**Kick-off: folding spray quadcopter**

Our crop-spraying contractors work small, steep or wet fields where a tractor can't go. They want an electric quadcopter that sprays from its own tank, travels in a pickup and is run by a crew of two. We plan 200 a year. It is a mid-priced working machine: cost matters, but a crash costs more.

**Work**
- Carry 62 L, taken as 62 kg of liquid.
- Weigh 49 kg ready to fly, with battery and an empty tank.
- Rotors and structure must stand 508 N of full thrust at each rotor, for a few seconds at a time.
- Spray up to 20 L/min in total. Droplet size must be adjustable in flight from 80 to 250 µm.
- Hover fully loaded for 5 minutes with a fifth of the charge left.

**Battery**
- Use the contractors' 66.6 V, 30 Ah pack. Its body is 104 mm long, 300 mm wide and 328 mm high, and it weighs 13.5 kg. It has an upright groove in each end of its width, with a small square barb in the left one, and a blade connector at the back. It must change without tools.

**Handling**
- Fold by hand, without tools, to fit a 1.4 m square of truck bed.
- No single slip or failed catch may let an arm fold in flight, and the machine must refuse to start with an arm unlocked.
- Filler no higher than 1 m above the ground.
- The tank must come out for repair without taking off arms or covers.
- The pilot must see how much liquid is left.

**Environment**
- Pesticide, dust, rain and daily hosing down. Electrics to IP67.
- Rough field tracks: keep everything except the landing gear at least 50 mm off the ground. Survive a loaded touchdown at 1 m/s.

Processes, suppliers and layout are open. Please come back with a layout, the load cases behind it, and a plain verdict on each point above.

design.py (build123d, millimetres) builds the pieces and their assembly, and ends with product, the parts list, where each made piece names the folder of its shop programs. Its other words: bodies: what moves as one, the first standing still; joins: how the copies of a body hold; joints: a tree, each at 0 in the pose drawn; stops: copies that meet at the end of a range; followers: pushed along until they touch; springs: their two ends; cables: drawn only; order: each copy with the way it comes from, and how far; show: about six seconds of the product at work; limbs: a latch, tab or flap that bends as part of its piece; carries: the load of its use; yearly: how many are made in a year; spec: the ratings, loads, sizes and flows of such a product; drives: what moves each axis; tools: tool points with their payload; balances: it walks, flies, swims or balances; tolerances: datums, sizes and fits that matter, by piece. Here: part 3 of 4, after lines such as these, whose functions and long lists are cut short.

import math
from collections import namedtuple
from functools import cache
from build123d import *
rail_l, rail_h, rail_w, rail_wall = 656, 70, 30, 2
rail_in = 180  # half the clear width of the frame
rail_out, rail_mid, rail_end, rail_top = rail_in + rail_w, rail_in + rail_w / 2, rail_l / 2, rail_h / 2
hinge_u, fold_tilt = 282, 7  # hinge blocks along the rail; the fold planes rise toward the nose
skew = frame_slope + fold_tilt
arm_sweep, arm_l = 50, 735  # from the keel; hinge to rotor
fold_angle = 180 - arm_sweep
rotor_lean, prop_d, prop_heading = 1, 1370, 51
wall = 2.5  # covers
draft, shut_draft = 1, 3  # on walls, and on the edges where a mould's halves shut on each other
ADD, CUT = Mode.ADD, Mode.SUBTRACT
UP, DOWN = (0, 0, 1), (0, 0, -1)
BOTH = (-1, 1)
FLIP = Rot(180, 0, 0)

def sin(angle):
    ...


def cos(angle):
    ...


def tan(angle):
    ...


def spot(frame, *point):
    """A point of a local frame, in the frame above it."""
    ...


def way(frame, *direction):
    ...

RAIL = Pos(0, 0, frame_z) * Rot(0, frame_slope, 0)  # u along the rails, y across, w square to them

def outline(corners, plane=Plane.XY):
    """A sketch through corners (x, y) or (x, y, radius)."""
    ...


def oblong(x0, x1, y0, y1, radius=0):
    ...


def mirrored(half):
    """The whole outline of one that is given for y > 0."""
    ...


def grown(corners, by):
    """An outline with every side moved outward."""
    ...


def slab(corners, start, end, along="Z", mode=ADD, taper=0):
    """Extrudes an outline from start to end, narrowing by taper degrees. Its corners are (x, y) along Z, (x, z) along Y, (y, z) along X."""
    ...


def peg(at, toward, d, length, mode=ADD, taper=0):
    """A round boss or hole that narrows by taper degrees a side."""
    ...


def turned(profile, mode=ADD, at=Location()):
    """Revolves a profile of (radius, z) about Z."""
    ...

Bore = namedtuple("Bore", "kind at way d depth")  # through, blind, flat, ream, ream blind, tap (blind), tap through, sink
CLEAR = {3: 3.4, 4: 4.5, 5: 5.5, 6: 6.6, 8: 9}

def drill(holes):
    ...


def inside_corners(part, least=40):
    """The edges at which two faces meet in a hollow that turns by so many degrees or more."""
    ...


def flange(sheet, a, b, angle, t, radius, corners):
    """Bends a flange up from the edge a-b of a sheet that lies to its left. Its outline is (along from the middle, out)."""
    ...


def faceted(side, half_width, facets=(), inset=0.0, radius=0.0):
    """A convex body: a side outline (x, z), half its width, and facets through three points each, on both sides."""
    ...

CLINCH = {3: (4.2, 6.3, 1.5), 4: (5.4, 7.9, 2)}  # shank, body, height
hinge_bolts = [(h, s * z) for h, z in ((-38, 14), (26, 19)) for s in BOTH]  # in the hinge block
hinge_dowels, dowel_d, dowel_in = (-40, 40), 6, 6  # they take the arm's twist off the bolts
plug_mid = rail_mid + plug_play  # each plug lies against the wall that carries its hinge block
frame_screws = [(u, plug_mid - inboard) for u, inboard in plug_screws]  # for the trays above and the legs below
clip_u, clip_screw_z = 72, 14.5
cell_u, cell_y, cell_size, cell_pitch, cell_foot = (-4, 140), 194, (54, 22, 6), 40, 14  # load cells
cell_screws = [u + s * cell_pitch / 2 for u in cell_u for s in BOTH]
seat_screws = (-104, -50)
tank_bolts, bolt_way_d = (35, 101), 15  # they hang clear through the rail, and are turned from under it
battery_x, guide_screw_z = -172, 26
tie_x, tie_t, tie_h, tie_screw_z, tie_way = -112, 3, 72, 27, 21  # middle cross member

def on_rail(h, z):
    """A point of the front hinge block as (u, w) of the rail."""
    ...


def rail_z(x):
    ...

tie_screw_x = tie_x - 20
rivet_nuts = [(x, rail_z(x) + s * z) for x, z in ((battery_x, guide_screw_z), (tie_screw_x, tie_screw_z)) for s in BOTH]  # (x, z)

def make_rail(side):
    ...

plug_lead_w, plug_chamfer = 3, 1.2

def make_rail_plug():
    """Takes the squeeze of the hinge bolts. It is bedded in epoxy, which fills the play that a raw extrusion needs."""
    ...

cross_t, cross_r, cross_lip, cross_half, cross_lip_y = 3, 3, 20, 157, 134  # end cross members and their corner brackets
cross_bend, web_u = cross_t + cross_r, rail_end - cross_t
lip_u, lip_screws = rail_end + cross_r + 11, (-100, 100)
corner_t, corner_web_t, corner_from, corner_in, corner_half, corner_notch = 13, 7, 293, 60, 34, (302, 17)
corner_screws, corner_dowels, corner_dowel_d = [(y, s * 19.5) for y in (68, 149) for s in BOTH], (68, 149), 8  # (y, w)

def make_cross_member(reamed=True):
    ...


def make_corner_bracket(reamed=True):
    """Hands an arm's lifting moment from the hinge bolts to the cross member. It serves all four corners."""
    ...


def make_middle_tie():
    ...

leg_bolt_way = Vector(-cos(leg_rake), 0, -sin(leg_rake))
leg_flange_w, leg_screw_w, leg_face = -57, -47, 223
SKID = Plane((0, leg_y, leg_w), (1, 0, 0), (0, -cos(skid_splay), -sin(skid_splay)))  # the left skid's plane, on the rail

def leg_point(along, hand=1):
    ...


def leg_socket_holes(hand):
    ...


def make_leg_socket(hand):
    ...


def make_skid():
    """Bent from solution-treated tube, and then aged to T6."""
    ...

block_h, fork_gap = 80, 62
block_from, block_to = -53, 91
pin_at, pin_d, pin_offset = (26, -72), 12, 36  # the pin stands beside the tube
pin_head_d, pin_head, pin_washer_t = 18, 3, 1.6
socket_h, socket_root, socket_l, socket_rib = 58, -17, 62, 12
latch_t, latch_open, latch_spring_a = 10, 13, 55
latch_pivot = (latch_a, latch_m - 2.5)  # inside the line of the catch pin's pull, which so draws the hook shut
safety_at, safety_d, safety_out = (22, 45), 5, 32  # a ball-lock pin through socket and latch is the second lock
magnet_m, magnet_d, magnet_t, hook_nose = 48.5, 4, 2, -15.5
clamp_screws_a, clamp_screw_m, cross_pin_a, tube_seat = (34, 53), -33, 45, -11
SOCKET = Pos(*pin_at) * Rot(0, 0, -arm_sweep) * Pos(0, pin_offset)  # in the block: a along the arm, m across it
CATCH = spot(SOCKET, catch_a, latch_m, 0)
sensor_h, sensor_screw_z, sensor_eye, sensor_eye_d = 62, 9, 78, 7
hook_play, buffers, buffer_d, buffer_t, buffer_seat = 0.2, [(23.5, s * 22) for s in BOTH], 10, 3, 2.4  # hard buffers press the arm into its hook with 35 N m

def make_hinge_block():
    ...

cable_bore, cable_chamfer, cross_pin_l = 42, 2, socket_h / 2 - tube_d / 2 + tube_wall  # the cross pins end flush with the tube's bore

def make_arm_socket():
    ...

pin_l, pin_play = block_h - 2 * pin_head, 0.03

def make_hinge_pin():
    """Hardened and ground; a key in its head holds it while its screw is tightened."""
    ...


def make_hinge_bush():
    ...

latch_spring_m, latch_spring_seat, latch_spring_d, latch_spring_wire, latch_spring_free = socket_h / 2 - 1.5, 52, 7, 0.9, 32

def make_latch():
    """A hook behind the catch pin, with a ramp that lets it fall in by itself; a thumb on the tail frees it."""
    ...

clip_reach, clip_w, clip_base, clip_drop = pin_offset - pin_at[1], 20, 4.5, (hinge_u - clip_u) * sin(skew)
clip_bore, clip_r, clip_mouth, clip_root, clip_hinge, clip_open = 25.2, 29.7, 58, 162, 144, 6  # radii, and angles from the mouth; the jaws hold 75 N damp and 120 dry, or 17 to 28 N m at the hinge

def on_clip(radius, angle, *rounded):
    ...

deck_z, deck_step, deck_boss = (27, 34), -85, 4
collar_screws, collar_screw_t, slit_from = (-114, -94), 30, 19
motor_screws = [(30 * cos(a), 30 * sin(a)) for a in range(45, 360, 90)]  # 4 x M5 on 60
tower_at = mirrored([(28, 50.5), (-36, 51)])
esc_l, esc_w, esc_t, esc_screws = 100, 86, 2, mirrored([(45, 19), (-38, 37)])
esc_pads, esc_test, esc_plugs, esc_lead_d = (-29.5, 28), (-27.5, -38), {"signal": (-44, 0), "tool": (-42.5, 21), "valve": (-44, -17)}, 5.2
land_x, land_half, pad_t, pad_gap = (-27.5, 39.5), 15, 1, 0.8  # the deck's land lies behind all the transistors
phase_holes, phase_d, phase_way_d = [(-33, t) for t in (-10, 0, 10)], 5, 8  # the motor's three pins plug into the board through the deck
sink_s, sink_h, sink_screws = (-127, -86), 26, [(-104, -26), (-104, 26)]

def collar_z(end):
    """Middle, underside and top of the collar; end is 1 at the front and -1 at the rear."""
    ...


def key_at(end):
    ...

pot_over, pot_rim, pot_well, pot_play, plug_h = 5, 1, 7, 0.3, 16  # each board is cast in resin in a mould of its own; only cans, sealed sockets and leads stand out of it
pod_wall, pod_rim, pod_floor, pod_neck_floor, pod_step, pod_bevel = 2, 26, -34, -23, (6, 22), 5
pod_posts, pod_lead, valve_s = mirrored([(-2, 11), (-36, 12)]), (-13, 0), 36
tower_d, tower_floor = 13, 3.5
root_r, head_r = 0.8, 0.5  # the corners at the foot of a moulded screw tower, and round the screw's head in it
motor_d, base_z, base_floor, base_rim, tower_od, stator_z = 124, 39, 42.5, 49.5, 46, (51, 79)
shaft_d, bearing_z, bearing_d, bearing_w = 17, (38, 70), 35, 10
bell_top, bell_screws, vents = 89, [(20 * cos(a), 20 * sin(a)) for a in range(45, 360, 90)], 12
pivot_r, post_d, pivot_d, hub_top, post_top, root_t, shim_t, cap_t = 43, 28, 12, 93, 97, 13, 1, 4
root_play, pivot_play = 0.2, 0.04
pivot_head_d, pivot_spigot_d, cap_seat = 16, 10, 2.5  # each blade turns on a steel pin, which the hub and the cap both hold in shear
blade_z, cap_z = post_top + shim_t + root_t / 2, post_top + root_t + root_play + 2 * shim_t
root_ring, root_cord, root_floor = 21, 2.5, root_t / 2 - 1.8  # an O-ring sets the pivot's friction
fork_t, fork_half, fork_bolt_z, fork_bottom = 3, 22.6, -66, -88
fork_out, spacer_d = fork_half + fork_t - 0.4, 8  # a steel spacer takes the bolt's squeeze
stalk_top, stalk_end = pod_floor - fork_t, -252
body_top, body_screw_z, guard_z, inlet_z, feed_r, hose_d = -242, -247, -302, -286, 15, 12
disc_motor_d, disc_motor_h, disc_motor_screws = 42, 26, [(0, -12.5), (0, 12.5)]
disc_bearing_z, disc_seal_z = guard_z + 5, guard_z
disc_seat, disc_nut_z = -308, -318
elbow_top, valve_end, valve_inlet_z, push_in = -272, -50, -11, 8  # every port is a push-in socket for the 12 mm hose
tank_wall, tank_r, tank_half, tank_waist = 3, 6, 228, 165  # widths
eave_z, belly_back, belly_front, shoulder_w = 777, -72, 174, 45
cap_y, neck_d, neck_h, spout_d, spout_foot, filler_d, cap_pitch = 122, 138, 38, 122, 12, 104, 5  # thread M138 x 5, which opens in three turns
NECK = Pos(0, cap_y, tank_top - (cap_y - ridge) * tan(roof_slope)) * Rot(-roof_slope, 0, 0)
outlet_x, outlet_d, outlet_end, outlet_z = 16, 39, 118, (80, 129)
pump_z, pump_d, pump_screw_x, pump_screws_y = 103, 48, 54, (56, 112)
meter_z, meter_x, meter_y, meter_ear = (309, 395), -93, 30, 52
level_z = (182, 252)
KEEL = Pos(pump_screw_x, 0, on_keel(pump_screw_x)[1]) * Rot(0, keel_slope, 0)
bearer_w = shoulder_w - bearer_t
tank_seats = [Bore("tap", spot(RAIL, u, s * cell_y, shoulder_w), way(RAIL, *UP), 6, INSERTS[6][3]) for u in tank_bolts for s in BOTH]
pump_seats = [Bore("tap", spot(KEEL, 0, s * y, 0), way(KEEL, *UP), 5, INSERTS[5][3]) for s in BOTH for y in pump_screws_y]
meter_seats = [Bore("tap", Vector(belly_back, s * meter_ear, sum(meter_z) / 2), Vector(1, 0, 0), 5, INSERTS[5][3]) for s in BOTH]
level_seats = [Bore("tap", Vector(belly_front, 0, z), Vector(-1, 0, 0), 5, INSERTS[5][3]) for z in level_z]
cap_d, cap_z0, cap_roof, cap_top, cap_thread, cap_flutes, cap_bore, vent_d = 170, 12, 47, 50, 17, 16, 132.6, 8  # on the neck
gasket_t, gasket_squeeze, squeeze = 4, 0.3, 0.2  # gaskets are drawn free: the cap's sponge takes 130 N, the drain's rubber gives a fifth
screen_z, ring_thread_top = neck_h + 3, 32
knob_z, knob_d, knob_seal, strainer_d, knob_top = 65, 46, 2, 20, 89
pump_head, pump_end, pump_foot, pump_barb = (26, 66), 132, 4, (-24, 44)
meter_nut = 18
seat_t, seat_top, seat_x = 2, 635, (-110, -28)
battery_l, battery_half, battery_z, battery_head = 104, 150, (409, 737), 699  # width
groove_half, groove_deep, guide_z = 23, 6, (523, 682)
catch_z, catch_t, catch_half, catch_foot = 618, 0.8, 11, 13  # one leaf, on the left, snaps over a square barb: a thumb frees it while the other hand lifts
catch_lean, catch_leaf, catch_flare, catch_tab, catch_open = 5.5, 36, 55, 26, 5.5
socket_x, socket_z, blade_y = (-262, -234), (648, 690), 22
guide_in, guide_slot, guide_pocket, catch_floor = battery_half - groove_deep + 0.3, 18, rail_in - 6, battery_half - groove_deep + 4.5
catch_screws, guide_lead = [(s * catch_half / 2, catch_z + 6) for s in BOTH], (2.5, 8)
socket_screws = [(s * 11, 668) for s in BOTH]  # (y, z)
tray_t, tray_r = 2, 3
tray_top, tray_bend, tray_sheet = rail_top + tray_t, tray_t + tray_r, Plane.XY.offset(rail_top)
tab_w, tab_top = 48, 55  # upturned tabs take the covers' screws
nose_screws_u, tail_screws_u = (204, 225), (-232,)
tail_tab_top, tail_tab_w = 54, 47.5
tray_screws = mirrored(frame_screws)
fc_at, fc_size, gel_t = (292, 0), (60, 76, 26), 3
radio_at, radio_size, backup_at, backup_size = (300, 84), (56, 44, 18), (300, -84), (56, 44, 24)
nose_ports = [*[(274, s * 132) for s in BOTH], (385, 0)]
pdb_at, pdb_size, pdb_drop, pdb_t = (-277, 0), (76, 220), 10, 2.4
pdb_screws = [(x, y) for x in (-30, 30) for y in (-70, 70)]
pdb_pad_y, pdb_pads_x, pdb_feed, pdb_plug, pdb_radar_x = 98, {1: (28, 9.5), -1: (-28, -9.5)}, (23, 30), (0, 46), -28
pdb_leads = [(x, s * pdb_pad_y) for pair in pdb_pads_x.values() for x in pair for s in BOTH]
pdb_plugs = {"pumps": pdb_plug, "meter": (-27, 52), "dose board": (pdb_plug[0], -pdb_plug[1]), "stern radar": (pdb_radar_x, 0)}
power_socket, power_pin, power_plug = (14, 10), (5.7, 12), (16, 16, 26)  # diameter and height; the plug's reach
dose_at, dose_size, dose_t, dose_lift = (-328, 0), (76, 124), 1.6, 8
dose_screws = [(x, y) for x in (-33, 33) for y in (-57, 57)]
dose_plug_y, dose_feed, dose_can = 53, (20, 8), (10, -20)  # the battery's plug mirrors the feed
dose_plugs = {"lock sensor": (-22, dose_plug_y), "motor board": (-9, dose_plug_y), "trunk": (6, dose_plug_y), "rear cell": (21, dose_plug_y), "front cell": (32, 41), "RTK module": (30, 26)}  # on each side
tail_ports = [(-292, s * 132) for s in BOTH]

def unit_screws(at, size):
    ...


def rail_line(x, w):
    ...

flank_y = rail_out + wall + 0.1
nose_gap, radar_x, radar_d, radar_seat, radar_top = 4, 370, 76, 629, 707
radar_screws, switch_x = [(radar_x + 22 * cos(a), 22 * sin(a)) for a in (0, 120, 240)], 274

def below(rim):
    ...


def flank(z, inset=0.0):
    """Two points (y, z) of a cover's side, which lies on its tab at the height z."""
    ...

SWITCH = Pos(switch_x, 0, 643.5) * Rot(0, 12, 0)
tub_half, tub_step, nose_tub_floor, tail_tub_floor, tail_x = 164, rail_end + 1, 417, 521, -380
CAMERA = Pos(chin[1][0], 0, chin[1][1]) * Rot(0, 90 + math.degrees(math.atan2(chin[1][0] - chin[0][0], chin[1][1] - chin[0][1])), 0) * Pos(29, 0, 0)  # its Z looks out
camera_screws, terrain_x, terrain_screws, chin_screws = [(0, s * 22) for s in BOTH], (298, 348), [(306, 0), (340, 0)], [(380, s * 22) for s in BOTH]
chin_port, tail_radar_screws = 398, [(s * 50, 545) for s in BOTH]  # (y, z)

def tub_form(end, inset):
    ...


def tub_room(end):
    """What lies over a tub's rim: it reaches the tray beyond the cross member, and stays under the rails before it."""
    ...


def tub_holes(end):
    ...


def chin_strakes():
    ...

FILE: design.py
@cache
def make_tub(end, drilled=True):
    down = way(RAIL, *DOWN)
    with BuildPart() as towers:
        for y in lip_screws:
            peg(spot(RAIL, end * lip_u, y, -rail_top), down, 14, 90, taper=-draft)
        add(tub_form(end, wall / 2), mode=Mode.INTERSECT)
    with BuildPart() as tub:
        add(tub_form(end, 0))
        if end > 0:
            add(chin_strakes())
        add(tub_form(end, wall), mode=CUT)
        add(tub_room(end), mode=CUT)
        add(towers.part)
        fillet([edge for edge in inside_corners(tub.part) if edge.distance_to(towers.part) < 0.01], root_r)
        for y in lip_screws:
            turned([(0, -wall), (9.5 / 2, -wall, head_r), (9.5 / 2 + 90 * tan(draft), -wall - 90), (0, -wall - 90)], CUT, RAIL * Pos(end * lip_u, y, -rail_top))
            peg(spot(RAIL, end * lip_u, y, -rail_top), down, CLEAR[4], wall, CUT)
        if drilled:
            drill(tub_holes(end))
    return tub.part


hood_top, hood_shoulder, hood_half, hood_front, wing_end = 713, 681, rail_out + 3, -228, -122
antenna_at, antenna_seat, antenna_top = (-264, 136), 705, 743
antenna_screws = [(s * 15, 0) for s in BOTH]
hood_rim = [rail_line(-430, tray_top), rail_line(-80, tray_top)]
hood_holes = [Bore("through", spot(RAIL, u, s * (hood_half + 3), tail_tab_w), (0, -s, 0), CLEAR[4], 6) for u in tail_screws_u for s in BOTH]


def hood_form(inset):
    low, high = flank(spot(RAIL, tail_screws_u[0], 0, tail_tab_w).Z)
    with BuildPart() as form:
        add(faceted([(tail_x - 1, 590), (tail_x + 0.5, 668), (-360, hood_shoulder), (-208, hood_shoulder), (wing_end - 1, 653), (wing_end, 590)], hood_half + 9,
                    [((0, *low), (9, *low), (0, *high)), ((-338, hood_half, 660), (-208, hood_half, 660), (-208, 190, hood_shoulder)), ((-208, hood_half, 660), (wing_end, hood_half, 633), (wing_end, 190, 654)),
                     ((-332, hood_half + 1, 640), (tail_x - 1, 150, 640), (-331, hood_half, 690)), ((-332, hood_half, 660), (tail_x, 150, 668), (-352, 150, hood_shoulder))], inset, 6))
        add(faceted([(tail_x - 1.5, 590), (tail_x + 0.5, hood_top), (-272, hood_top), (-268, 590)], 120, [((0, 92, hood_shoulder), (9, 92, hood_shoulder), (0, 76, hood_top))], inset, 10))
        for s in BOTH:
            turned([(0, -inset), (27.5 - inset, -inset, 3 - inset), (29 - inset, -40), (0, -40)], at=Pos(antenna_at[0], s * antenna_at[1], antenna_seat))
        notch = grown(mirrored([(0, rail_in + 2), (-198, rail_in + 2, 3), (-204, battery_half + 5, 6), (hood_front, battery_half + 5, 3)]), inset)
        loft([outline(grown(notch, k), Plane.XY.offset(z)) for z, k in ((580, -1), (720, 1.5))], ruled=True, mode=CUT)
    return form.part


def under_hood():
    """The rim lies on the tray, and is notched over the hinge blocks."""
    corners = [on_rail(h, -block_h / 2 - 0.8) for h in (block_from - 0.8, 30)] + [on_rail(block_from - 2, 0)]
    with BuildPart() as room:
        add(below(hood_rim))
        for s in BOTH:
            slab([tuple(spot(RAIL, -u, 0, -w))[::2] for u, w in corners], s * (rail_out - 3), s * 300, "Y")
    return room.part


@cache
def make_tail_cover(drilled=True):
    with BuildPart() as cover:
        add(hood_form(0))
        add(hood_form(wall), mode=CUT)
        add(under_hood(), mode=CUT)
        fillet([edge for edge in inside_corners(cover.part, 30) if abs(edge.center().Y) < rail_out], wall / 2)
        slab(oblong(socket_x[0] - 3, socket_x[1] + 1, -41, 41, 4), hood_shoulder - wall, hood_shoulder, mode=CUT)
        for s in BOTH:
            drill([Bore("through", (antenna_at[0] + x, s * antenna_at[1] + y, antenna_seat), DOWN, d, wall) for (x, y), d in (*[(p, CLEAR[4]) for p in antenna_screws], ((0, 0), 10))])
        if drilled:
            drill(hood_holes)
    return cover.part


@cache
def make_antenna():
    with BuildPart() as antenna:
        turned([(0, antenna_seat), (24.5, antenna_seat), (22.5, antenna_top, 2), (0, antenna_top)])
        drill([Bore("through", (*p, antenna_seat), UP, 4, 8) for p in antenna_screws])
    return antenna.part


@cache
def make_camera():
    """Forward camera between two lamps."""
    with BuildPart() as camera:
        slab(oblong(-14, 14, -34, 34, 6), 0, 7)
        for y, d, high in ((0, 16, 11), (-22, 14, 9), (22, 14, 9)):
            peg((0, y, 7), UP, d, high - 7, taper=15)
        drill([Bore("through", (*p, 0), UP, 4, 6.5) for p in camera_screws])
    return camera.part


@cache
def make_terrain_radar():
    with BuildPart() as radar:
        slab(oblong(terrain_x[0], terrain_x[1] + 10, -36, 36, 4), nose_tub_floor, nose_tub_floor - 8)
        slab(oblong(*terrain_x, -32, 32, 4), nose_tub_floor - 8, nose_tub_floor - 22)
        drill([Bore("through", (*p, nose_tub_floor), DOWN, 4, 8) for p in terrain_screws])
    return radar.part


# The plate radars hang on bent brackets; in a bracket Z looks out through the radar and X runs down it
radar_tilt, plate_size, bracket_t, bracket_half = 15, (84, 80, 15), 2, 36
CHIN = Pos(425, 0, nose_tub_floor - 2 * bracket_t * (1 - sin(radar_tilt))) * Rot(0, 90 - radar_tilt, 0)
STERN = Pos(-404, 0, 560) * Rot(0, 0, 180) * Rot(0, 90 - radar_tilt, 0)
plate_at = (40, 0)

def bracket_cheeks(corners):
    """The web and both cheeks; the cheeks' corners are (down, back)."""
    web, half = Plane.XY.offset(-bracket_t), plate_size[0] / 2
    slab(oblong(0, 2 * half, -bracket_half, bracket_half), -bracket_t, 0)
    drill([Bore("through", (*p, 0), DOWN, d, bracket_t) for p, d in (*[(p, CLEAR[4]) for p in unit_screws(plate_at, plate_size)], (plate_at, 14))])
    return [flange(web, *ends, -90, bracket_t, bracket_t, [(s * (x - half), y, *r) for x, y, *r in corners])
            for s, ends in ((1, ((2 * half, bracket_half), (0, bracket_half))), (-1, ((0, -bracket_half), (2 * half, -bracket_half))))]


@cache
def make_chin_bracket():
    with BuildPart() as bracket:
        bracket_cheeks([(0, 0), (plate_size[0], 0), (plate_size[0], 22, 3), (68, 22), (20, 19), (-15, 55, 2)][::-1])
        flange(Plane.XY.offset(-bracket_t), (0, bracket_half - 4), (0, 4 - bracket_half), radar_tilt - 90, bracket_t, bracket_t,
               [(4 - bracket_half, 0), (bracket_half - 4, 0), (bracket_half - 4, 58, 4), (4 - bracket_half, 58, 4)])
        drill([Bore("through", spot(CHIN.inverse(), *p, nose_tub_floor + 1), way(CHIN.inverse(), *DOWN), d, 5) for p, d in (*[(p, CLINCH[4][0]) for p in chin_screws], ((chin_port, 0), 8))])
    return bracket.part


@cache
def make_stern_bracket():
    foot = [spot(STERN.inverse(), tail_x - 2 * bracket_t, 0, z) for z in (560, 524)]
    foot = [(p.X, -p.Z - 2 * bracket_t) for p in foot]
    half, long = plate_size[0] / 2, math.dist(*foot) / 2
    with BuildPart() as bracket:
        cheeks = bracket_cheeks([(0, 0), (plate_size[0], 0), (88, 3), (110, 16, 4), (106, 28, 4), (78, 21), (42, 20), foot[1], foot[0]])
        for s, cheek in zip((1, -1), cheeks):
            flange(cheek, *[(s * (x - half), y) for x, y in foot[::-s]], 90, bracket_t, bracket_t, [(-long, 0), (long, 0), (long, 16, 4), (-long, 16, 4)])
        drill([Bore("through", spot(STERN.inverse(), tail_x + 1, y, z), way(STERN.inverse(), -1, 0, 0), CLINCH[4][0], 4) for y, z in tail_radar_screws])
    return bracket.part


# ---------------------------------------------------------------- where every copy stands, in the order of assembly
places, bodies, joins, joints, stops, drives, springs, limbs, followers = {}, {"frame": []}, [], [], [], [], [], [], []
HERE, clips = Location(), {}


def xyz(vector):
    return [round(v, 4) for v in vector]


def copy(name, at, body="frame"):
    places.setdefault(name, []).append(at)
    bodies.setdefault(body, []).append(f"{name}-{len(places[name])}")
    return bodies[body][-1]


def put(names, frame=HERE, source=UP, travel=40):
    return {"put": [names] if isinstance(names, str) else list(names), "from": xyz(way(frame, *source)), "travel": travel}


def aside(name, steps, frame=HERE, source=UP, travel=100):
    """Builds a group, then puts it in."""
    return [{"group": name, "steps": steps}, put("@" + name, frame, source, travel)]


def first(*names):
    return {"put": list(names)}


def set_in(name, frame, points, source=UP, body="frame", travel=30, into=None, how="press"):
    """Screws, nuts and pins that all come from one side; into: what they are joined to."""
    names = [copy(name, frame * Plane(tuple(p), z_dir=tuple(source)).location, body) for p in points]
    joins.extend([n, into, how] for n in names if into)
    return put(names, frame, source, travel)


def joined(name, other, how):
    joins.append([name, other, how])
    return name


def hinge(name, on, frame, axis=UP, **more):
    joints.append({"name": name, "type": "hinge", "on": on, "moves": name, "at": xyz(frame.position), "axis": xyz(way(frame, *axis)), **more})


def bearing(size, at, seat, shaft_body, body):
    return [joined(copy(f"Bearing {size} outer ring", at, body), seat, "press"), copy(f"Bearing {size} inner ring", at, shaft_body)]


Arm = namedtuple("Arm", "name end side up block socket motor")


def arm_frames(end, side):
    block = RAIL * Rot(0, 90 - 90 * end, 0) * Pos(hinge_u, side * rail_out, 0) * Rot(0, -skew, 0) * Rot(90 + 90 * side, 0, 0)
    socket, axis = block * SOCKET, Vector(-sin(rotor_lean), 0, cos(rotor_lean))
    along = way(socket, 1, 0, 0)
    motor = Plane(spot(socket, arm_l, 0, 0), along - axis * along.dot(axis), axis).location
    return Arm(("front" if end > 0 else "rear") + (" left" if side > 0 else " right"), end, side, -end * side, block, socket, motor)


ARMS = [arm_frames(end, side) for end in (1, -1) for side in BOTH]
HANDED = {-1: "Right", 1: "Left"}


def build_rail(side):
    inward = (0, -side, 0)
    rail = copy(HANDED[side] + " rail", RAIL * Pos(0, side * rail_mid, 0))
    steps = [first(rail), set_in("Rivet nut", HERE, [(x, side * rail_in, z) for x, z in rivet_nuts], inward, into=rail, how="stake"),
             set_in("Rivet nut", RAIL, [(u, side * cell_y, rail_top) for u in (*seat_screws, *cell_screws)], into=rail, how="stake")]
    for end in (1, -1):
        plug = joined(copy("Rail plug", RAIL * Rot(0, 90 - 90 * end, 0) * Pos(0, side * plug_mid, 0)), rail, "glue")
        dowels = [(end * u, side * (rail_out + dowel_in - 0.5 - 14), end * w) for u, w in (on_rail(h, 0) for h in hinge_dowels)]
        steps += [put(plug, RAIL, (end, 0, 0), 110), set_in("Dowel 6x14", RAIL, dowels, (0, side, 0), into=plug)]
        at = RAIL * Rot(0, 90 - 90 * end, 0) * Pos(clip_u, side * rail_out, 0) * Rot(0, -skew, 0) * Rot(0, 0, 90 + 90 * side)
        clips[end, side] = copy("Arm clip", at), at
        steps += [put(clips[end, side][0], at, (0, -1, 0)), set_in("Tapping screw 4.2x13", at, [(0, rail_wall, s * clip_screw_z) for s in BOTH], (0, 1, 0), travel=45)]
    return steps


def build_cross_member(end):
    at = RAIL * Rot(0, 90 - 90 * end, 0)
    member = copy("Cross member", at)
    return [first(member), *[set_in("Clinch nut M4", at, [(lip_u, y, s * (rail_top - cross_t)) for y in lip_screws], (0, 0, -s), travel=8, into=member) for s in BOTH],
            *[step for turn in (0, 180) for step in fit_corner(at * Rot(turn, 0, 0))]]


def fit_corner(at):
    bracket = copy("Corner bracket", at)
    return [put(bracket, at, (-1, 0, 0)), set_in("Dowel 8x12", at, [(web_u - corner_web_t, y, 0) for y in corner_dowels], (1, 0, 0), into=bracket),
            set_in("Button screw M6x10", at, [(rail_end, y, w) for y, w in corner_screws], (1, 0, 0))]


def bolt_on_block(arm):
    block = copy("Hinge block", arm.block)
    return [put(block, arm.block, (0, -1, 0)), set_in("Button screw M6x40", arm.block, [(h, rail_w, z) for h, z in hinge_bolts[:2]], (0, 1, 0), travel=45),
            set_in("Button screw M6x55", arm.block, [(h, rail_w + corner_t, z) for h, z in hinge_bolts[2:]], (0, 1, 0), travel=58),
            set_in("Hinge buffer", arm.socket, [(socket_root - buffer_seat, *p) for p in buffers], (1, 0, 0), into=block, how="glue"),
            put(copy("Lock sensor", arm.block), arm.block, (0, 1, 0)), set_in("Button screw M3x12", arm.block, [(sensor_h, 6, s * sensor_screw_z) for s in BOTH], (0, 1, 0), travel=14)]


def build_guide(side):
    at = Pos(battery_x, 0, 0) * Rot(0, 0, 90 - 90 * side)
    steps = [first(copy("Battery guide", at))]
    if side > 0:
        catch, root = copy("Battery catch", at), catch_z + catch_foot
        limbs.append({"name": "catch", "of": catch, "box": [[-catch_half - 1, catch_floor - 10, root], [catch_half + 1, rail_in, guide_z[1] + 20]], "at": [battery_x, catch_floor, root], "axis": [-1, 0, 0], "range": [0, catch_open]})
        steps += [put(catch, at, (0, -1, 0)), set_in("Tapping screw 2.9x9.5", at, [(x, catch_floor - catch_t, z) for x, z in catch_screws], (0, -1, 0))]
    return [*aside(f"{HANDED[side]} guide", steps, at, (0, -1, 0)), set_in("Cap screw M5x20", at, [(0, rail_in - 10, rail_z(battery_x) + s * guide_screw_z) for s in BOTH], (0, -1, 0), travel=50)]


def build_skid(side):
    splayed = SKID.location if side > 0 else Rot(0, 0, 180) * SKID.location * Rot(0, 180, 0)
    steps = [first(copy("Skid", RAIL * splayed))]
    for end in (1, -1):
        at, hand = RAIL * Rot(0, 0, 90 - 90 * end), side * end
        steps += [put(copy(HANDED[hand] + " leg socket", at), at, leg_point(0, hand) - leg_point(1, hand), 80),
                  set_in("Button screw M6x45", at, [leg_socket_holes(hand)[-2].at], -leg_bolt_way, travel=50)]
    screws = [(end * u, side * y, leg_screw_w) for end in BOTH for u, y in frame_screws]
    return [*aside(f"{HANDED[side]} skid", steps, RAIL, DOWN), set_in("Cap screw M6x25", RAIL, screws, DOWN, travel=160)]


def build_tank():
    tank, centre = copy("Tank", HERE), Pos(outlet_x, 0, 0)
    steps = [first(tank), *[put([joined(copy(f"Insert M{h.d}", Plane(h.at, z_dir=h.way).location), tank, "press") for h in seats], HERE, -seats[0].way, 30) for seats in (tank_seats, pump_seats, meter_seats, level_seats)]]
    outlet = joined(copy("Outlet", centre), tank, "weld")
    steps += [put(joined(copy("Neck ring", NECK), tank, "weld"), NECK), put(outlet, HERE, DOWN)]
    knob = copy("Drain knob", centre)
    steps += aside("drain", [first(knob), put(joined(copy("Strainer", centre), knob, "press")), put(copy("Drain gasket", centre * Pos(0, 0, outlet_z[0] - knob_seal)), travel=50)], HERE, DOWN)
    for side in BOTH:
        name, at = HANDED[side].lower() + " pump", Plane((outlet_x, 0, pump_z), z_dir=(0, side, 0)).location
        pump, rotor = copy(HANDED[side] + " pump", HERE), copy(HANDED[side] + " pump rotor", at, name)
        hinge(name, "frame", at)
        drives.append({"joint": name, "by": [pump, rotor], "rated": 0.4, "peak": 0.8, "speed": 21000})
        steps += [put(joined(copy("Port seal", at), outlet, "press"), at), put([pump, rotor], HERE, (0, side, 0), 30), set_in("Button screw M5x12", KEEL, [(0, side * y, -pump_foot) for y in pump_screws_y], DOWN)]
    return [*steps, put(copy("Flow meter", HERE), HERE, (-1, 0, 0)), set_in("Button screw M5x12", HERE, [h.at - h.way * 4 for h in meter_seats], (-1, 0, 0)),
            put(copy("Level gauge", HERE), HERE, (1, 0, 0)), set_in("Button screw M5x10", HERE, [h.at - h.way * 2 for h in level_seats], (1, 0, 0))]


def fit_bearers():
    """The load cells and the bearers stay on the frame."""
    cells = [(u, s * cell_y) for u in cell_u for s in BOTH]
    return [put([copy(HANDED[s] + " tank seat", RAIL) for s in BOTH], RAIL), set_in("Button screw M5x10", RAIL, [(u, s * cell_y, rail_top + seat_t) for u in seat_screws for s in BOTH]),
            put([copy("Load cell", RAIL * Pos(*p, rail_top)) for p in cells], RAIL), set_in("Sunk screw M5x16", RAIL, [(u, s * cell_y, bearer_w - 1.1) for u in cell_screws for s in BOTH]),
            put([copy(HANDED[s] + " tank bearer", RAIL) for s in BOTH], RAIL), set_in("Sunk screw M5x8", RAIL, [(*p, shoulder_w - 0.1) for p in cells])]


def fit_tank():
    return [*aside("tank", build_tank(), travel=700), put([copy("Tank bolt", RAIL * Pos(u, s * cell_y, bearer_w)) for u in tank_bolts for s in BOTH], RAIL, DOWN, 100)]


def tab_nuts(tray, screws, w):
    return [set_in("Clinch nut M4", RAIL, [(u, s * (rail_out - tray_t), w) for u in screws], (0, -s, 0), travel=8, into=tray) for s in BOTH]


def screw_down_tray(end):
    return [set_in("Button screw M6x16", RAIL, [(end * u, y, tray_top) for u, y in tray_screws]), set_in("Button screw M4x8", RAIL, [(end * lip_u, y, tray_top) for y in lip_screws])]


def fit_nose_tray():
    tray, pad = copy("Nose tray", RAIL), copy("Damper pad", RAIL * Pos(*fc_at, tray_top))
    steps = [first(tray), *tab_nuts(tray, nose_screws_u, tab_w), put(joined(pad, tray, "glue"), RAIL), put(joined(copy("Flight controller", RAIL * Pos(*fc_at, tray_top + gel_t)), pad, "glue"), RAIL)]
    for name, at, size in (("Radio", radio_at, radio_size), ("Backup battery", backup_at, backup_size)):
        steps += [put(copy(name, RAIL * Pos(*at, tray_top)), RAIL), set_in("Button screw M4x8", RAIL, [(*p, rail_top) for p in unit_screws(at, size)], DOWN)]
    steps.append(set_in("Grommet", RAIL, [(*p, rail_top) for p in nose_ports], into=tray, how="snap"))
    return [*aside("nose tray", steps, RAIL), *screw_down_tray(1)]


PDB, DOSE = RAIL * Pos(*pdb_at, rail_top - pdb_drop) * FLIP, RAIL * Pos(*dose_at, tray_top + dose_lift)


def pour(name, at, board, body="frame"):
    return {"put": [joined(copy(name, at, body), board, "glue")], "in_place": "poured"}


def plug_place(x, y):
    return Pos(x, y, pdb_t) * Rot(0, 0, 180 * (y < 0))


def plug_in_arms():
    return put([joined(copy("Power plug", PDB * plug_place(*p)), f"Power socket-{k + 1}", "press") for k, p in enumerate(pdb_leads)], PDB, UP, 14)


def fit_tail_tray():
    tray = copy("Tail tray", RAIL)
    steps = [first(tray), *tab_nuts(tray, tail_screws_u, tail_tab_w), put(copy("Battery socket", HERE), HERE, (1, 0, 0)),
             set_in("Button screw M4x8", HERE, [(socket_x[0] - tray_t, y, z) for y, z in socket_screws], (-1, 0, 0), travel=12)]
    for name, at, screws, gap, thick, standoff in (("Power", PDB, pdb_screws, pdb_drop, pdb_t, "Standoff M3x12"), ("Dose", DOSE, dose_screws, dose_lift, dose_t, "Standoff M3x10")):
        board = copy(name + " board", at)
        sockets = [joined(copy("Power socket", at * plug_place(x, y)), board, "solder") for x, y in pdb_leads if at is PDB]
        unit = [first(board), *[put(sockets, at)] * bool(sockets), pour(name + " potting", at, board)]
        steps += [set_in(standoff, at, [(*p, -gap - tray_t) for p in screws], into=tray, travel=14), *aside(name + " unit", unit, at), set_in("Button screw M3x8", at, [(*p, thick) for p in screws])]
    steps.append(set_in("Grommet", RAIL, [(*p, rail_top) for p in tail_ports], into=tray, how="snap"))
    return [*aside("tail tray", steps, RAIL), *screw_down_tray(-1)]


def build_plate_radar(name, at, nuts, source):
    bracket = copy(name, at)
    return [first(bracket), set_in("Clinch nut M4", HERE, nuts, source, travel=6, into=bracket), put(copy("Plate radar", at * Pos(*plate_at)), at),
            set_in("Button screw M4x8", at, [(*p, -bracket_t) for p in unit_screws(plate_at, plate_size)], DOWN, travel=10)]


def fit_tub(end):
    steps = [first(copy("Nose tub" if end > 0 else "Tail tub", HERE))]
    if end > 0:
        steps += [*aside("chin radar", build_plate_radar("Chin bracket", CHIN, [(*p, nose_tub_floor - bracket_t) for p in chin_screws], DOWN), HERE, DOWN),
                  set_in("Chin grommet", HERE, [(chin_port, 0, nose_tub_floor - bracket_t)], into="Nose tub-1", how="snap"), put(copy("Terrain radar", HERE), HERE, DOWN), set_in("Button screw M4x8", HERE, [(*p, nose_tub_floor + wall) for p in chin_screws + terrain_screws]),
                  put(copy("Camera", CAMERA), CAMERA), set_in("Button screw M4x8", CAMERA, [(*p, -wall) for p in camera_screws], DOWN, travel=12)]
    else:
        steps += [*aside("stern radar", build_plate_radar("Stern bracket", STERN, [(tail_x - bracket_t, y, z) for y, z in tail_radar_screws], (-1, 0, 0)), HERE, (-1, 0, 0)),
                  set_in("Button screw M4x8", HERE, [(tail_x + wall, y, z) for y, z in tail_radar_screws], (1, 0, 0), travel=12)]
    return [*aside(f"tub {end}", steps, HERE if end > 0 else RAIL, DOWN, 120), set_in("Button screw M4x8", RAIL, [(end * lip_u, y, -rail_top - wall) for y in lip_screws], DOWN, travel=80)]


def fit_covers():
    cover = copy("Nose cover", HERE)
    nose = [first(cover), put(copy("Nose radar", Pos(radar_x, 0, 0))), set_in("Button screw M4x8", HERE, [(*p, radar_seat - wall) for p in radar_screws], DOWN),
            put(joined(copy("Safety switch", SWITCH), cover, "press"), SWITCH)]
    tail = [first(copy("Tail cover", HERE)), put([copy("RTK antenna", Pos(antenna_at[0], s * antenna_at[1], 0)) for s in BOTH]),
            set_in("Button screw M4x8", HERE, [(antenna_at[0] + x, s * antenna_at[1] + y, antenna_seat - wall) for s in BOTH for x, y in antenna_screws], DOWN)]
    return [*aside("nose cover", nose, travel=200), *aside("tail cover", tail, travel=120),
            *[set_in("Button screw M4x8", RAIL, [(u, s * (flank_y + 0.05), w) for screws, w in ((nose_screws_u, tab_w), (tail_screws_u, tail_tab_w)) for u in screws], (0, s, 0), travel=12) for s in BOTH]]


def build_motor(arm, body, rotor):
    M = arm.motor
    base, bell, shaft = copy("Motor base", M, body), copy("Motor bell", M * Rot(0, 0, prop_turn(arm)), rotor), copy("Motor shaft", M, rotor)
    # Stator and magnet ring are bonded, since steel on aluminium would work loose as it warms
    stator, ring = joined(copy("Stator", M, body), base, "glue"), joined(copy("Magnet ring", M, rotor), bell, "glue")
    lower, upper = (bearing("6003", M * Pos(0, 0, z), base, rotor, body) for z in bearing_z)
    joins.extend([[shaft, bell, "press"], [lower[1], shaft, "press"], [upper[1], shaft, "press"]])
    hinge(rotor, body, M, (0, 0, arm.up))
    drives.append({"joint": rotor, "by": [stator, ring], "rated": 19, "peak": 33, "speed": 18000})
    pins = [joined(copy("Phase pin", M * Pos(*p), body), base, "press") for p in phase_holes]
    return [first(base), put(pins, M, DOWN), put(lower, M, DOWN), put(copy("Bearing spacer", M, rotor), M), put(upper, M), put(stator, M), *aside(rotor + " bell", [first(bell), put(ring, M, DOWN), put(shaft, M, UP, 60)], M, UP, 60),
            set_in("Washer M10", M, [(0, 0, bearing_z[0])], DOWN, rotor), set_in("Button screw M10x16", M, [(0, 0, bearing_z[0] - 2)], DOWN, rotor)]


def build_controller(arm, body):
    at, pins = arm.motor * ESC, len(places["Phase pin"]) - len(phase_holes)
    board = copy("Motor board", at, body)
    sockets = [joined(copy("Phase socket", at * Pos(x, -t), body), board, "solder") for x, t in phase_holes]
    joins.extend([socket, f"Phase pin-{pins + k}", "press"] for k, socket in enumerate(sockets, 1))
    return [first(board), put(sockets, at, DOWN), pour("Motor potting", at, board, body)]


def build_atomizer(arm, body):
    M, disc = arm.motor, arm.name + " disc"
    housing, case, shaft = copy("Atomizer body", M, body), copy("Disc motor", M, body), copy("Disc motor shaft", M, disc)
    rings = bearing("625", M * Pos(0, 0, disc_bearing_z), housing, disc, body)
    joins.append([rings[1], shaft, "press"])
    hinge(disc, body, M, DOWN)
    drives.append({"joint": disc, "by": [case, shaft], "rated": 0.15, "peak": 0.3, "speed": 90000})
    # A hollow anvil backs the inner ring while the shaft is pressed in; the seal follows, over a sleeve that covers the thread and the flat
    return [first(housing), put(rings, M, DOWN), put([case, shaft], M, UP, 90), put(joined(copy("Shaft seal", M * Pos(0, 0, disc_seal_z), body), housing, "press"), M, DOWN),
            set_in("Cap screw M3x16", M, [(*p, body_top - 12) for p in disc_motor_screws], DOWN, body, 70), set_in("Sealing plug", M, [(*p, guard_z) for p in disc_motor_screws], DOWN, body, into=housing),
            put(copy("Inlet elbow", M, body), M, (1, 0, 0)),
            put(copy("Spray disc", M, disc), M, DOWN), set_in("Dome nut M4", M, [(0, 0, disc_nut_z)], DOWN, disc), put(copy("Stalk", M, body), M, UP, 50),
            *[set_in("Button screw M3x8", M, [(0, s * 27, body_screw_z)], (0, s, 0), body) for s in BOTH], put(joined(copy("Stalk hose", M * Pos(valve_s, 0, 0), body), f"Inlet elbow-{len(places['Inlet elbow'])}", "press"), M)]


def build_pod(arm, body):
    M = arm.motor
    steps = [first(copy("Pod", M, body))]
    if arm.end > 0:
        return [*steps, put(copy("Arm lamp", M, body), M, DOWN), set_in("Tapping screw 4.2x13", M, [(*p, pod_floor - 4) for p in pod_posts], DOWN, body)]
    return [*steps, put(copy("Stalk fork", M, body), M, DOWN), set_in("Tapping screw 4.2x13", M, [(*p, stalk_top) for p in pod_posts], DOWN, body, 70), put(copy("Spray valve", M, body), M, UP, 80),
            put(copy("Valve nut", M * Pos(valve_s, 0, stalk_top) * Rot(180, 0, 30), body), M, DOWN, 60), *aside(arm.name + " atomizer", build_atomizer(arm, body), M, DOWN, 70),
            set_in("Stalk spacer", M, [(0, -fork_out, fork_bolt_z)], (0, 1, 0), body, 60), set_in("Cap screw M6x60", M, [(0, -fork_out, fork_bolt_z)], (0, -1, 0), body, 65), set_in("Lock nut M6", M, [(0, fork_out, fork_bolt_z)], (0, 1, 0), body)]


def prop_turn(arm):
    """The blades' angle from the arm."""
    return -arm.side * (90 + arm.end * (prop_heading + arm_sweep - 90))


def fit_propeller(arm, rotor):
    R = arm.motor * Rot(0, 0, prop_turn(arm))
    hub = copy("Blade hub", R, rotor)
    pins = [joined(copy("Blade pin", R * Pos(s * pivot_r, 0, 0), rotor), hub, "press") for s in BOTH]
    steps = [*aside(rotor + " hub", [first(hub), put(pins, R, DOWN)], R, UP, 40), set_in("Button screw M5x12", R, [(*p, hub_top) for p in bell_screws], UP, rotor)]
    for k, turn in ((1, 0), (2, 180)):
        name, kind, at = f"{arm.name} blade {k}", ("CCW" if arm.up > 0 else "CW") + " blade", R * Rot(0, 0, turn) * Pos(pivot_r, 0, blade_z)
        under, blade, over = copy("Blade washer", at * Pos(0, 0, -root_t / 2 - shim_t), rotor), copy(kind, at, name), copy("Blade washer", at * Pos(0, 0, root_t / 2 + root_play), rotor)
        ring = copy("Pivot O-ring", at * Pos(0, 0, root_floor + root_cord / 2), name)
        hinge(name, rotor, at, (0, 0, -arm.side * (3 - 2 * k)), range=[-blade_swing, blade_swing], holds_by=[over, ring])
        bush, spar = joined(copy("Blade bush", at, name), blade, "press"), copy(kind + " spar", at, name)
        joins.append([blade, spar, "overmould"])
        steps += [put(under, R), *aside(name, [first(spar), put(blade, R), put(bush, R), put(ring, R)], R, UP, 40), put(over, R)]
    return [*steps, put(copy("Blade cap", R * Pos(0, 0, cap_z), rotor), R), set_in("Flat screw M6x10", R, [(s * pivot_r, 0, cap_z + cap_seat) for s in BOTH], UP, rotor)]


def stowed(arm):
    """Rotor and blades as they stand for folding, with the safety pin drawn and the latch pressed."""
    return {arm.name + " rotor": arm.up * (-arm.side * 90 - prop_turn(arm)) - stow_splay[arm.end], arm.name + " blade 1": stow_blades, arm.name + " blade 2": stow_blades, arm.name + " safety pin": safety_out, arm.name + " latch": latch_open}


stow_splay, stow_blades, blade_swing = {1: 18, -1: 12}, 86, 145  # a blade swings until it meets its partner


def grip_arm(arm, tube):
    """Both jaws of the clip spring aside as the tube goes in."""
    clip, at = clips[arm.end, arm.side]
    for s in BOTH:
        name, root = f"{arm.name} clip jaw {(3 + s) // 2}", on_clip((clip_bore + clip_r) / 2, s * clip_hinge)
        box = [[-clip_w, -clip_reach - 40, min(s, 45 * s) - clip_drop], [clip_w, root[0], max(s, 45 * s) - clip_drop]]
        limbs.append({"name": name, "of": clip, "box": box, "at": xyz(spot(at, 0, *root)), "axis": xyz(way(at, -s, 0, 0)), "range": [0, clip_open]})
        followers.append({"joint": name, "between": [name, tube], "toward": -1})


def fit_arm(arm):
    S, M, body, rotor, lever = arm.socket, arm.motor, arm.name + " arm", arm.name + " rotor", arm.name + " latch"
    socket, tube, latch = copy("Arm socket", S, body), copy("Arm tube", S * Rot(0 if spot(S.inverse() * M, *key_at(arm.end)).Z > 0 else 180, 0, 0), body), copy("Latch", S, lever)
    spring = copy("Latch spring", S * Plane((latch_spring_a, latch_spring_m, 0), z_dir=(0, 1, 0)).location, body)
    springs.append({"copy": spring, "from": [body, xyz(spot(S, latch_spring_a, latch_spring_m, 0))], "to": [lever, xyz(spot(S, latch_spring_a, latch_spring_seat, 0))]})
    mount = copy(("Front" if arm.end > 0 else "Rear") + " motor mount", M, body)
    top = (0, 0, arm.up)
    safety = copy("Safety pin", S * Plane((*safety_at, arm.up * socket_rib), z_dir=top).location, arm.name + " safety pin")
    joins.extend([[socket, tube, "clamp"], [mount, tube, "clamp"]])
    head = [first(mount), put(copy("Pod lid", M, body), M), *aside(rotor + " motor", build_motor(arm, body, rotor), M), set_in("Sunk screw M5x16", M, [(*p, deck_z[0] + 0.1) for p in motor_screws], DOWN, body),
            put(joined(copy("Gap pad", M * Pos(0, 0, deck_z[0] - deck_boss + pad_gap), body), mount, "glue"), M, DOWN), *aside(arm.name + " controller", build_controller(arm, body), M, DOWN, 60),
            set_in("Button screw M3x8", M * ESC, [(*p, esc_t) for p in esc_screws], UP, body), put(copy("Heat sink", M * Pos(0, 0, collar_z(arm.end)[2]), body), M),
            set_in("Cap screw M4x10", M, [(*p, collar_z(arm.end)[2] + 4) for p in sink_screws], UP, body)]
    steps = [first(socket), *[set_in("Hinge bush", S, [(0, -pin_offset, s * socket_h / 2)], (0, 0, s), body, into=socket) for s in BOTH], put(spring, S, (0, 1, 0)),
             *aside(lever, [first(latch), set_in("Latch magnet", S, [(hook_nose + magnet_t, magnet_m, 0)], (-1, 0, 0), lever, into=latch, how="glue")], S, (0, 1, 0), 40),
             set_in("Latch pin", S, [(*latch_pivot, -socket_rib)], UP, body, 50, socket), put(tube, S, (1, 0, 0), 80),
             *[set_in("Cross pin", S, [(cross_pin_a, 0, s * (socket_h / 2 - cross_pin_l))], (0, 0, s), body, into=socket) for s in BOTH],
             set_in("Cap screw M5x25", S, [(a, clamp_screw_m, socket_rib) for a in clamp_screws_a], UP, body, 45), *aside(arm.name + " head", head, S, (1, 0, 0)),
             set_in("Cap screw M5x25", M, [(s, collar_screw_t, collar_z(arm.end)[1] + 16) for s in collar_screws], DOWN, body, 45), set_in("Button screw M5x12", M, [key_at(arm.end)], (0, -1, 0), body),
             *aside(arm.name + " pod", build_pod(arm, body), M, DOWN),
             set_in("Cap screw M4x10", M, [(*p, deck_z[0] - tower_floor) for p in tower_at], DOWN, body, 75)]
    joints.append({"name": arm.name + " safety pin", "type": "slide", "on": body, "moves": arm.name + " safety pin", "at": xyz(spot(S, *safety_at, 0)), "axis": xyz(way(S, *top)), "range": [0, safety_out], "comes_out": True})
    stops.append({"joint": arm.name + " safety pin", "at": 0, "between": [safety, socket]})
    grip_arm(arm, tube)
    pinned, block, top = put(safety, S, top), f"Hinge block-{ARMS.index(arm) + 1}", arm.block * Rot(90 - 90 * arm.up, 0, 0)
    pin = spot(top.inverse() * arm.block, *pin_at, 0)
    steps = [*aside(body, steps, S, (1, 0, 0)), set_in("Hinge pin", top, [pin - Vector(0, 0, pin_l / 2)], travel=85), set_in("Wide washer M6", top, [pin - Vector(0, 0, pin_l / 2)], DOWN),
             set_in("Button screw M6x10", top, [pin - Vector(0, 0, pin_l / 2 + pin_washer_t)], DOWN),
             set_in("Catch pin", top, [spot(top.inverse() * arm.block, *CATCH) - Vector(0, 0, block_h / 2)], travel=85, into=block)]
    before = stowed(arm) if arm.end > 0 else {**stowed(ARMS[ARMS.index(arm) - 2]), ARMS[ARMS.index(arm) - 2].name + " arm": fold_angle, **stowed(arm)}
    hinge(lever, body, S * Pos(*latch_pivot, 0), DOWN, range=[0, latch_open], after={arm.name + " safety pin": safety_out})
    hinge(body, "frame", S * Pos(0, -pin_offset, 0), DOWN, range=[0, fold_angle], after=before, holds_by=[latch, bodies["frame"][-1]])
    stops.extend([*[{"joint": body, "at": at, "between": [socket, block]} for at in (0, fold_angle)], {"joint": lever, "at": 0, "between": [latch, socket]}, {"joint": lever, "at": latch_open, "between": [latch, tube]}])
    return [*steps, pinned, *fit_propeller(arm, rotor)]


def fit_battery_and_cap():
    battery, cap = copy("Battery", Pos(battery_x, 0, 0), "battery"), copy("Tank cap", NECK, "cap")
    gasket = joined(copy("Cap gasket", NECK * Pos(0, 0, cap_roof - gasket_t), "cap"), cap, "press")
    vent = joined(copy("Vent valve", NECK, "cap"), cap, "snap")
    joints.extend([{"name": "battery", "type": "slide", "on": "frame", "moves": "battery", "at": [battery_x, 0, guide_z[1]], "axis": UP, "range": [0, 290], "comes_out": True,
                    "after": {"catch": catch_open}, "holds_by": "hand"},
                   {"name": "cap", "type": "screw", "on": "frame", "moves": "cap", "at": xyz(NECK.position), "axis": xyz(way(NECK, *UP)), "pitch": cap_pitch, "range": [0, 360 * (ring_thread_top - cap_thread) // cap_pitch], "comes_out": True}])
    stops.append({"joint": "battery", "at": 0, "between": [battery, "Battery guide-1"]})
    return [put(battery, travel=300), put(joined(copy("Filler screen", NECK), "Neck ring-1", "rests"), NECK, UP, 100), *aside("cap", [first(cap), put(gasket, NECK, DOWN), put(vent, NECK)], NECK)]


ESC = Pos(0, 0, deck_z[0] - deck_boss) * FLIP
order = [*build_rail(-1), *[s for end in (1, -1) for s in aside(f"cross member {end}", build_cross_member(end), HERE, (0, 1, 0))], put(copy("Middle tie", Pos(0, 0, rail_z(tie_screw_x))), HERE, (0, 1, 0)),
         *aside("left rail", build_rail(1), HERE, (0, 1, 0)), *[s for arm in ARMS for s in bolt_on_block(arm)],
         *[set_in("Button screw M5x12", HERE, [(x, s * (rail_in - tie_t), z) for x, z in rivet_nuts[2:]], (0, -s, 0), travel=15) for s in BOTH],
         *build_guide(-1), *build_guide(1), *build_skid(-1), *build_skid(1), *fit_bearers(), *fit_nose_tray(), *fit_tail_tray(),
         *[s for arm in ARMS for s in fit_arm(arm)], plug_in_arms(), *fit_tub(1), *fit_tub(-1), *fit_covers(), *fit_tank(), *fit_battery_and_cap()]


# ---------------------------------------------------------------- cables and hoses
cables = []
RED, DARK, PALE = "red rubber", "black rubber", "#c4d0ce plastic"
lane_y, hose_lane, harness_lane, cell_lane = 169.7, (161, -7), (158.5, 2), (176.5, 9)  # beside battery and tank, as (y, w)
lead_w = (9, 1.5)
pdb_plug_w = rail_top - pdb_drop - pdb_t - plug_h  # where the sealed plugs of the power board end


def run(frame, *points, body="frame"):
    return [(body, spot(frame, *p)) for p in points]

def lay(d, finish, *runs):
    """Straight from corner to corner, and round each corner at 3.2 diameters."""
    corners = [c for r in runs for c in r]
    legs = [b[1] - a[1] for a, b in zip(corners, corners[1:])]
    cuts = [0, *[3.2 * d * tan(a.get_angle(b) / 2) for a, b in zip(legs, legs[1:])], 0]
    through = []
    for k, leg in enumerate(legs):
        toward, fit = leg.normalized(), min(1, (leg.length - 0.5) / (cuts[k] + cuts[k + 1] + 0.01))
        through += [[body, xyz(at + toward * cut * fit), xyz(toward)] for (body, at), cut in ((corners[k], cuts[k]), (corners[k + 1], -cuts[k + 1]))]
    cables.append({"d": d, "finish": finish, "through": through})


def through_arm(arm, m, z):
    """Through the hinge, in a corrugated nylon conduit that is tied to the rail and slides in the tube's clear bore. It pushes back the 95 mm that folding draws from the four loose turns."""
    start = math.degrees(math.atan2(z, m)) + 45
    turns = [(112 + 30 * k, 21 * cos(start + 90 * k), 21 * sin(start + 90 * k)) for k in range(16)]
    return run(arm.socket, (-70, m, z)) + run(arm.socket, (80, 1.6 * m, 1.6 * z), *turns, (arm_l - 138, 1.6 * m, 1.6 * z), body=arm.name + " arm")


def to_flight_controller(side, k):
    """Up through the nose tray's grommet, as the k-th of its leads."""
    (u, y), (du, dy, w) = nose_ports[1], ((-6, 4, 60), (0, 6, 54), (1, -2, 45))[k]
    return run(RAIL, (u + du, side * (y + dy), 8 + 2 * k), (u + du, side * (y + dy), w + 2), (u - 8, side * 104, w + 2), (u - 8, side * fc_size[1] / 2, w + 2))


def to_dose_board(side, name, dy, du):
    """Up through the tail tray's grommet and down into a socket."""
    (u, y), (x, t), top = tail_ports[1], dose_plugs[name], tray_top + dose_lift + dose_t + plug_h
    return run(RAIL, (u + du, side * (y + dy), 58), (dose_at[0] + x, side * (t + 26), top - 4), (dose_at[0] + x, side * (t + 4), top - 6))


def wire_arm(arm):
    M, body, side, end = arm.motor, arm.name + " arm", arm.side, arm.end
    board = deck_z[0] - deck_boss - esc_t
    for k, finish in enumerate((RED, DARK)):
        u, z = pdb_at[0] + pdb_pads_x[end][k], (4.5 - 9 * k) * (arm.up if end > 0 else -1)
        w = rail_top - pdb_drop - pdb_t - power_socket[1] - power_plug[1] / 2
        start = run(RAIL, (u, side * (pdb_pad_y + power_plug[2]), w), (u, side * 134, w))
        start += run(RAIL, (u, side * lane_y, lead_w[k] + 4), (-202, side * lane_y, lead_w[k]), (228, side * lane_y, lead_w[k]), (260, side * lane_y, lead_w[k] - 10)) if end > 0 else run(arm.block, (10, 48, z))
        t = (1 - 2 * k) * esc_pads[1]
        lay(7, finish, start, through_arm(arm, -6 * end, z), run(M, (-62, 0.35 * t, 6 + z * arm.up - 4 * end), (-44, 0.6 * t, -8), (esc_pads[0], t, -6), (esc_pads[0], t, board), body=body))
    signal = to_flight_controller(side, 1)[::-1] + run(arm.block, (8, 46, 0)) if end > 0 else to_dose_board(side, "motor board", 4, -5)[::-1] + run(RAIL, (-297, side * 136, -8)) + run(arm.block, (4, 44, -10 * arm.up))
    x, t = esc_plugs["signal"]
    lay(4, DARK, signal, through_arm(arm, *((7, 0) if end > 0 else (4, -10 * arm.up))), run(M, (-62, 8 * arm.up, -13), (x, t, -13), (x, t, board - plug_h), body=body))
    for p in phase_holes:
        lay(phase_d, DARK, run(M, (*p, base_floor), (p[0] - 1.5, p[1], stator_z[0] - 2), body=body))
    lay(4, DARK, run(M, (*esc_plugs["tool"], board - plug_h), (*esc_plugs["tool"], -6), (*pod_lead, -6), *([(*pod_lead, pod_floor)] if end > 0 else [(*pod_lead, -80), (-8, 0, -110), (-8, 0, body_top + disc_motor_h)]), body=body))
    lock = run(arm.block, (76, 6, -9), (76, 15.5, -9)) + run(RAIL, (end * (rail_end + 8), side * plug_mid, end * plug_lead_w), (end * 296, side * plug_mid, end * plug_lead_w), (end * 296, side * 160, end * plug_lead_w))
    lay(3, DARK, lock, to_flight_controller(side, 2) if end > 0 else run(RAIL, (-298, side * 128, -10)) + to_dose_board(side, "lock sensor", -4, -6))
    if end < 0:
        lay(3, DARK, run(M, (*esc_plugs["valve"], board - plug_h), (*esc_plugs["valve"], -3), (0, -16, 5), (valve_s - 5.5, -9.5, 5), body=body))
        y, w = hose_lane
        lay(hose_d, PALE, run(HERE, (meter_x, side * meter_y, meter_z[1] + meter_nut - 2 * push_in), (meter_x, side * meter_y, 470), (-88, side * meter_y, 564), (-88, side * y, 564)), run(RAIL, (-215, side * y, w), (-259, side * y, w + 3)),
            through_arm(arm, -7, 0), run(M, (-44, -11 * arm.up, -3), (-2, 0, valve_inlet_z), (valve_s - 24 + push_in, 0, valve_inlet_z), body=body))


def wire_side(side):
    lay(10, RED if side > 0 else DARK, run(RAIL, *[(pdb_at[0] + pdb_feed[0] - du, side * pdb_feed[1], w) for du, w in ((0, rail_top - pdb_drop), (0, 47))]))
    lay(5, DARK, to_dose_board(side, "trunk", -4, 2)[::-1], run(RAIL, (-290, side * 128, 28), (-246, side * 163, 28), (-208, side * 163, 10), (-105, side * 163, 10), (-50, side * lane_y, 17),
        (222, side * lane_y, 17), (250, side * 155, 10)), to_flight_controller(side, 0))
    y, w = cell_lane
    lay(3, DARK, run(RAIL, (cell_u[1], side * (cell_y - cell_size[1] / 2), 38), (cell_u[1], side * lane_y, 36), (cell_u[1] - 25, side * lane_y, 26), (cell_u[1] - 70, side * y, w), (-200, side * y, w), (-216, side * y, 22),
        (-236, side * 168, 31), (-262, side * 155, 20), (-291, side * 139, 20)), to_dose_board(side, "front cell", 7, 1))
    lay(3, DARK, run(RAIL, (cell_u[0], side * (cell_y - cell_size[1] / 2), 38), (cell_u[0], side * lane_y, 36), (cell_u[0] - 25, side * lane_y, 24), (-76, side * lane_y, 24), (-88, side * 164, 16), (-112, side * 158, 9), (-208, side * 158, 9), (-246, side * 156, 26), (-285, side * 137, 26)), to_dose_board(side, "rear cell", 5, 7))
    x, t = dose_plugs["RTK module"]
    lay(3, DARK, run(HERE, (antenna_at[0], side * antenna_at[1], antenna_seat), (antenna_at[0], side * antenna_at[1], 668)), run(RAIL, (dose_at[0] + 48, side * t, 64), (dose_at[0] + x, side * t, 59)))
    lay(4, DARK, run(RAIL, (radio_at[0], side * fc_size[1] / 2, 47), (radio_at[0], side * (radio_at[1] - radio_size[1] / 2), 47)))
    lay(hose_d, PALE, run(HERE, (pump_barb[0] + 2 * push_in, side * pump_barb[1], pump_z), (-48, side * pump_barb[1], pump_z), (-84, side * 40, 144), (meter_x, side * meter_y, 205), (meter_x, side * meter_y, meter_z[0] - meter_nut + 2 * push_in)))
    lay(4, DARK, run(HERE, (-4, side * 84, 114), (-28, side * 70, 140), (-62, side * 40, 163), (-86, side * 14, 195), (meter_x, side * 10, 230), (meter_x, side * 10, meter_z[0])))


def wire_rest():
    y, w = harness_lane
    front = fc_at[0] + fc_size[0] / 2
    lay(6, DARK, run(HERE, (meter_x, 0, meter_z[1]), (meter_x, 0, 582), (meter_x - 3, -y, 580)), run(RAIL, (-236, -y, w - 1), (-240, -135, -14), (pdb_at[0], -pdb_plug[1] - 24, -14), (pdb_at[0], -pdb_plug[1], pdb_plug_w)))
    # The harness's signal wires branch off to a plug of their own
    lay(4, DARK, run(RAIL, (pdb_at[0], -pdb_plug[1] - 24, -14), (pdb_at[0] + pdb_plugs["meter"][0], -pdb_plugs["meter"][1], -14), (pdb_at[0] + pdb_plugs["meter"][0], -pdb_plugs["meter"][1], pdb_plug_w)))
    lay(4, DARK, run(HERE, (socket_x[0], -28, 672), (socket_x[0] - 14, -28, 672)), run(RAIL, (dose_at[0] + dose_feed[0] + 8, -dose_feed[1] - 4, 67), (dose_at[0] + dose_feed[0], -dose_feed[1], 63)))
    lay(5, DARK, run(RAIL, (pdb_at[0], pdb_plug[1], pdb_plug_w), (pdb_at[0], pdb_plug[1] + 24, -12), (-296, 127, -12), (-288, 125, 62), (dose_at[0] + 34, 40, 68), (dose_at[0] + dose_feed[0], dose_feed[1], 62)))
    lay(3, DARK, run(HERE, (belly_front + 2, 0, level_z[0] - 15), (belly_front + 7, 8, 152), (belly_front + 2, 138, 152), (146, tank_waist + 3, 160), (-14, tank_waist + 3, 205), (-76, tank_waist - 1, 300), (-90, 70, 330), (-90, meter_ear - 7, 330)))
    lay(4, DARK, run(STERN, (*plate_at, 0), (*plate_at, -12)), run(HERE, (tail_x - 7, 0, 545), (tail_x + 30, 0, 545), (-318, 0, 560)), run(RAIL, (pdb_at[0] + pdb_radar_x, 0, -20), (pdb_at[0] + pdb_radar_x, 0, pdb_plug_w)))
    lay(4, DARK, run(HERE, (radar_x, 0, radar_seat), (radar_x, 0, 560)), run(RAIL, (front + 18, 0, 60), (front, 0, 60)))
    lay(3, DARK, run(SWITCH, (0, 0, -18)), run(RAIL, (fc_at[0] - 16, 0, tray_top + gel_t + fc_size[2])))
    for k, start in enumerate((run(HERE, (sum(terrain_x) / 2, 0, nose_tub_floor), (sum(terrain_x) / 2, 0, 434), (372, -10, 446)), run(CAMERA, (0, 0, 0), (0, 0, -20)),
                               run(CHIN, (*plate_at, 0), (*plate_at, -14)) + run(HERE, (chin_port, 0, 400), (chin_port, 0, 436)))):
        u, t = nose_ports[2][0], 8 * k - 8
        lay(4, DARK, start, run(RAIL, (u, t, 10), (u, t, 50), (front, t, 50)))


# Supply: the 18S battery gives 66.6 V through its own switch, fuse and protection board, by two 10 mm leads to the power board: 250 A in a loaded hover, 620 A for three seconds.
#   66.6 V, 4 x 60 A, 155 A at full thrust: power board -> two sealed plugs and 7 mm leads an arm -> motor board -> three sealed 5 mm pins -> stator.
#   66.6 V, 2 x 4 A, fused and switched: rear motor boards -> 4 mm lead in the stalk -> disc motor with its own driver.
#   66.6 V, 2 x 2.3 A, fused and switched: power board -> 6 mm tank harness, plugged at both ends -> junction in the flow meter -> 4 mm leads -> pumps with their own drivers.
#   12 V, 3.3 A, fused: converter on the power board -> 5 mm lead -> dose board -> 5 mm trunks -> flight controller, radio, radars and camera; the backup module holds it up.
#   12 V, 2 x 1 A: each motor board has one converter for its gate drivers and processor, and a second, short-proof one for the lamp (front) or the spray valve (rear).
# Signals: CAN runs in the trunks, the tank harness and a 4 mm lead to each motor board. All four load cells (3 mm) and the RTK modules go to the dose board, the lock sensors to
#   the flight controller (front) and the dose board (rear), the level gauge to the meter's junction. The battery reports charge, current, cells and heat by a 4 mm CAN lead to the dose board.
# Stop: the safety switch opens the 12 V enable wire, which runs to every board. With no software, that shuts the gate drivers of all four rotors, takes the 66.6 V
#   from both discs and both pumps, and closes both spray valves. The battery's own switch cuts everything.
# Each bundle wears a braided sleeve through rail and hinge, and is tied to the rail on both sides of the tank; sleeves and ties aren't drawn
for each in ARMS:
    wire_arm(each)
for each in BOTH:
    wire_side(each)
wire_rest()


if __name__ == "__main__":
    assembly = Compound(children=[
        *[at * make_rail(-1) for at in places["Right rail"]],  # Right rail
        *[at * make_rail(1) for at in places["Left rail"]],  # Left rail
        *[at * make_rail_plug() for at in places["Rail plug"]],  # Rail plug
        *[at * make_cross_member() for at in places["Cross member"]],  # Cross member
        *[at * make_corner_bracket() for at in places["Corner bracket"]],  # Corner bracket
        *[at * make_middle_tie() for at in places["Middle tie"]],  # Middle tie
        *[at * make_leg_socket(-1) for at in places["Right leg socket"]],  # Right leg socket
        *[at * make_leg_socket(1) for at in places["Left leg socket"]],  # Left leg socket
        *[at * make_skid() for at in places["Skid"]],  # Skid
        *[at * make_hinge_block() for at in places["Hinge block"]],  # Hinge block
        *[at * make_arm_socket() for at in places["Arm socket"]],  # Arm socket
        *[at * make_hinge_pin() for at in places["Hinge pin"]],  # Hinge pin
        *[at * make_hinge_bush() for at in places["Hinge bush"]],  # Hinge bush
        *[at * make_latch() for at in places["Latch"]],  # Latch
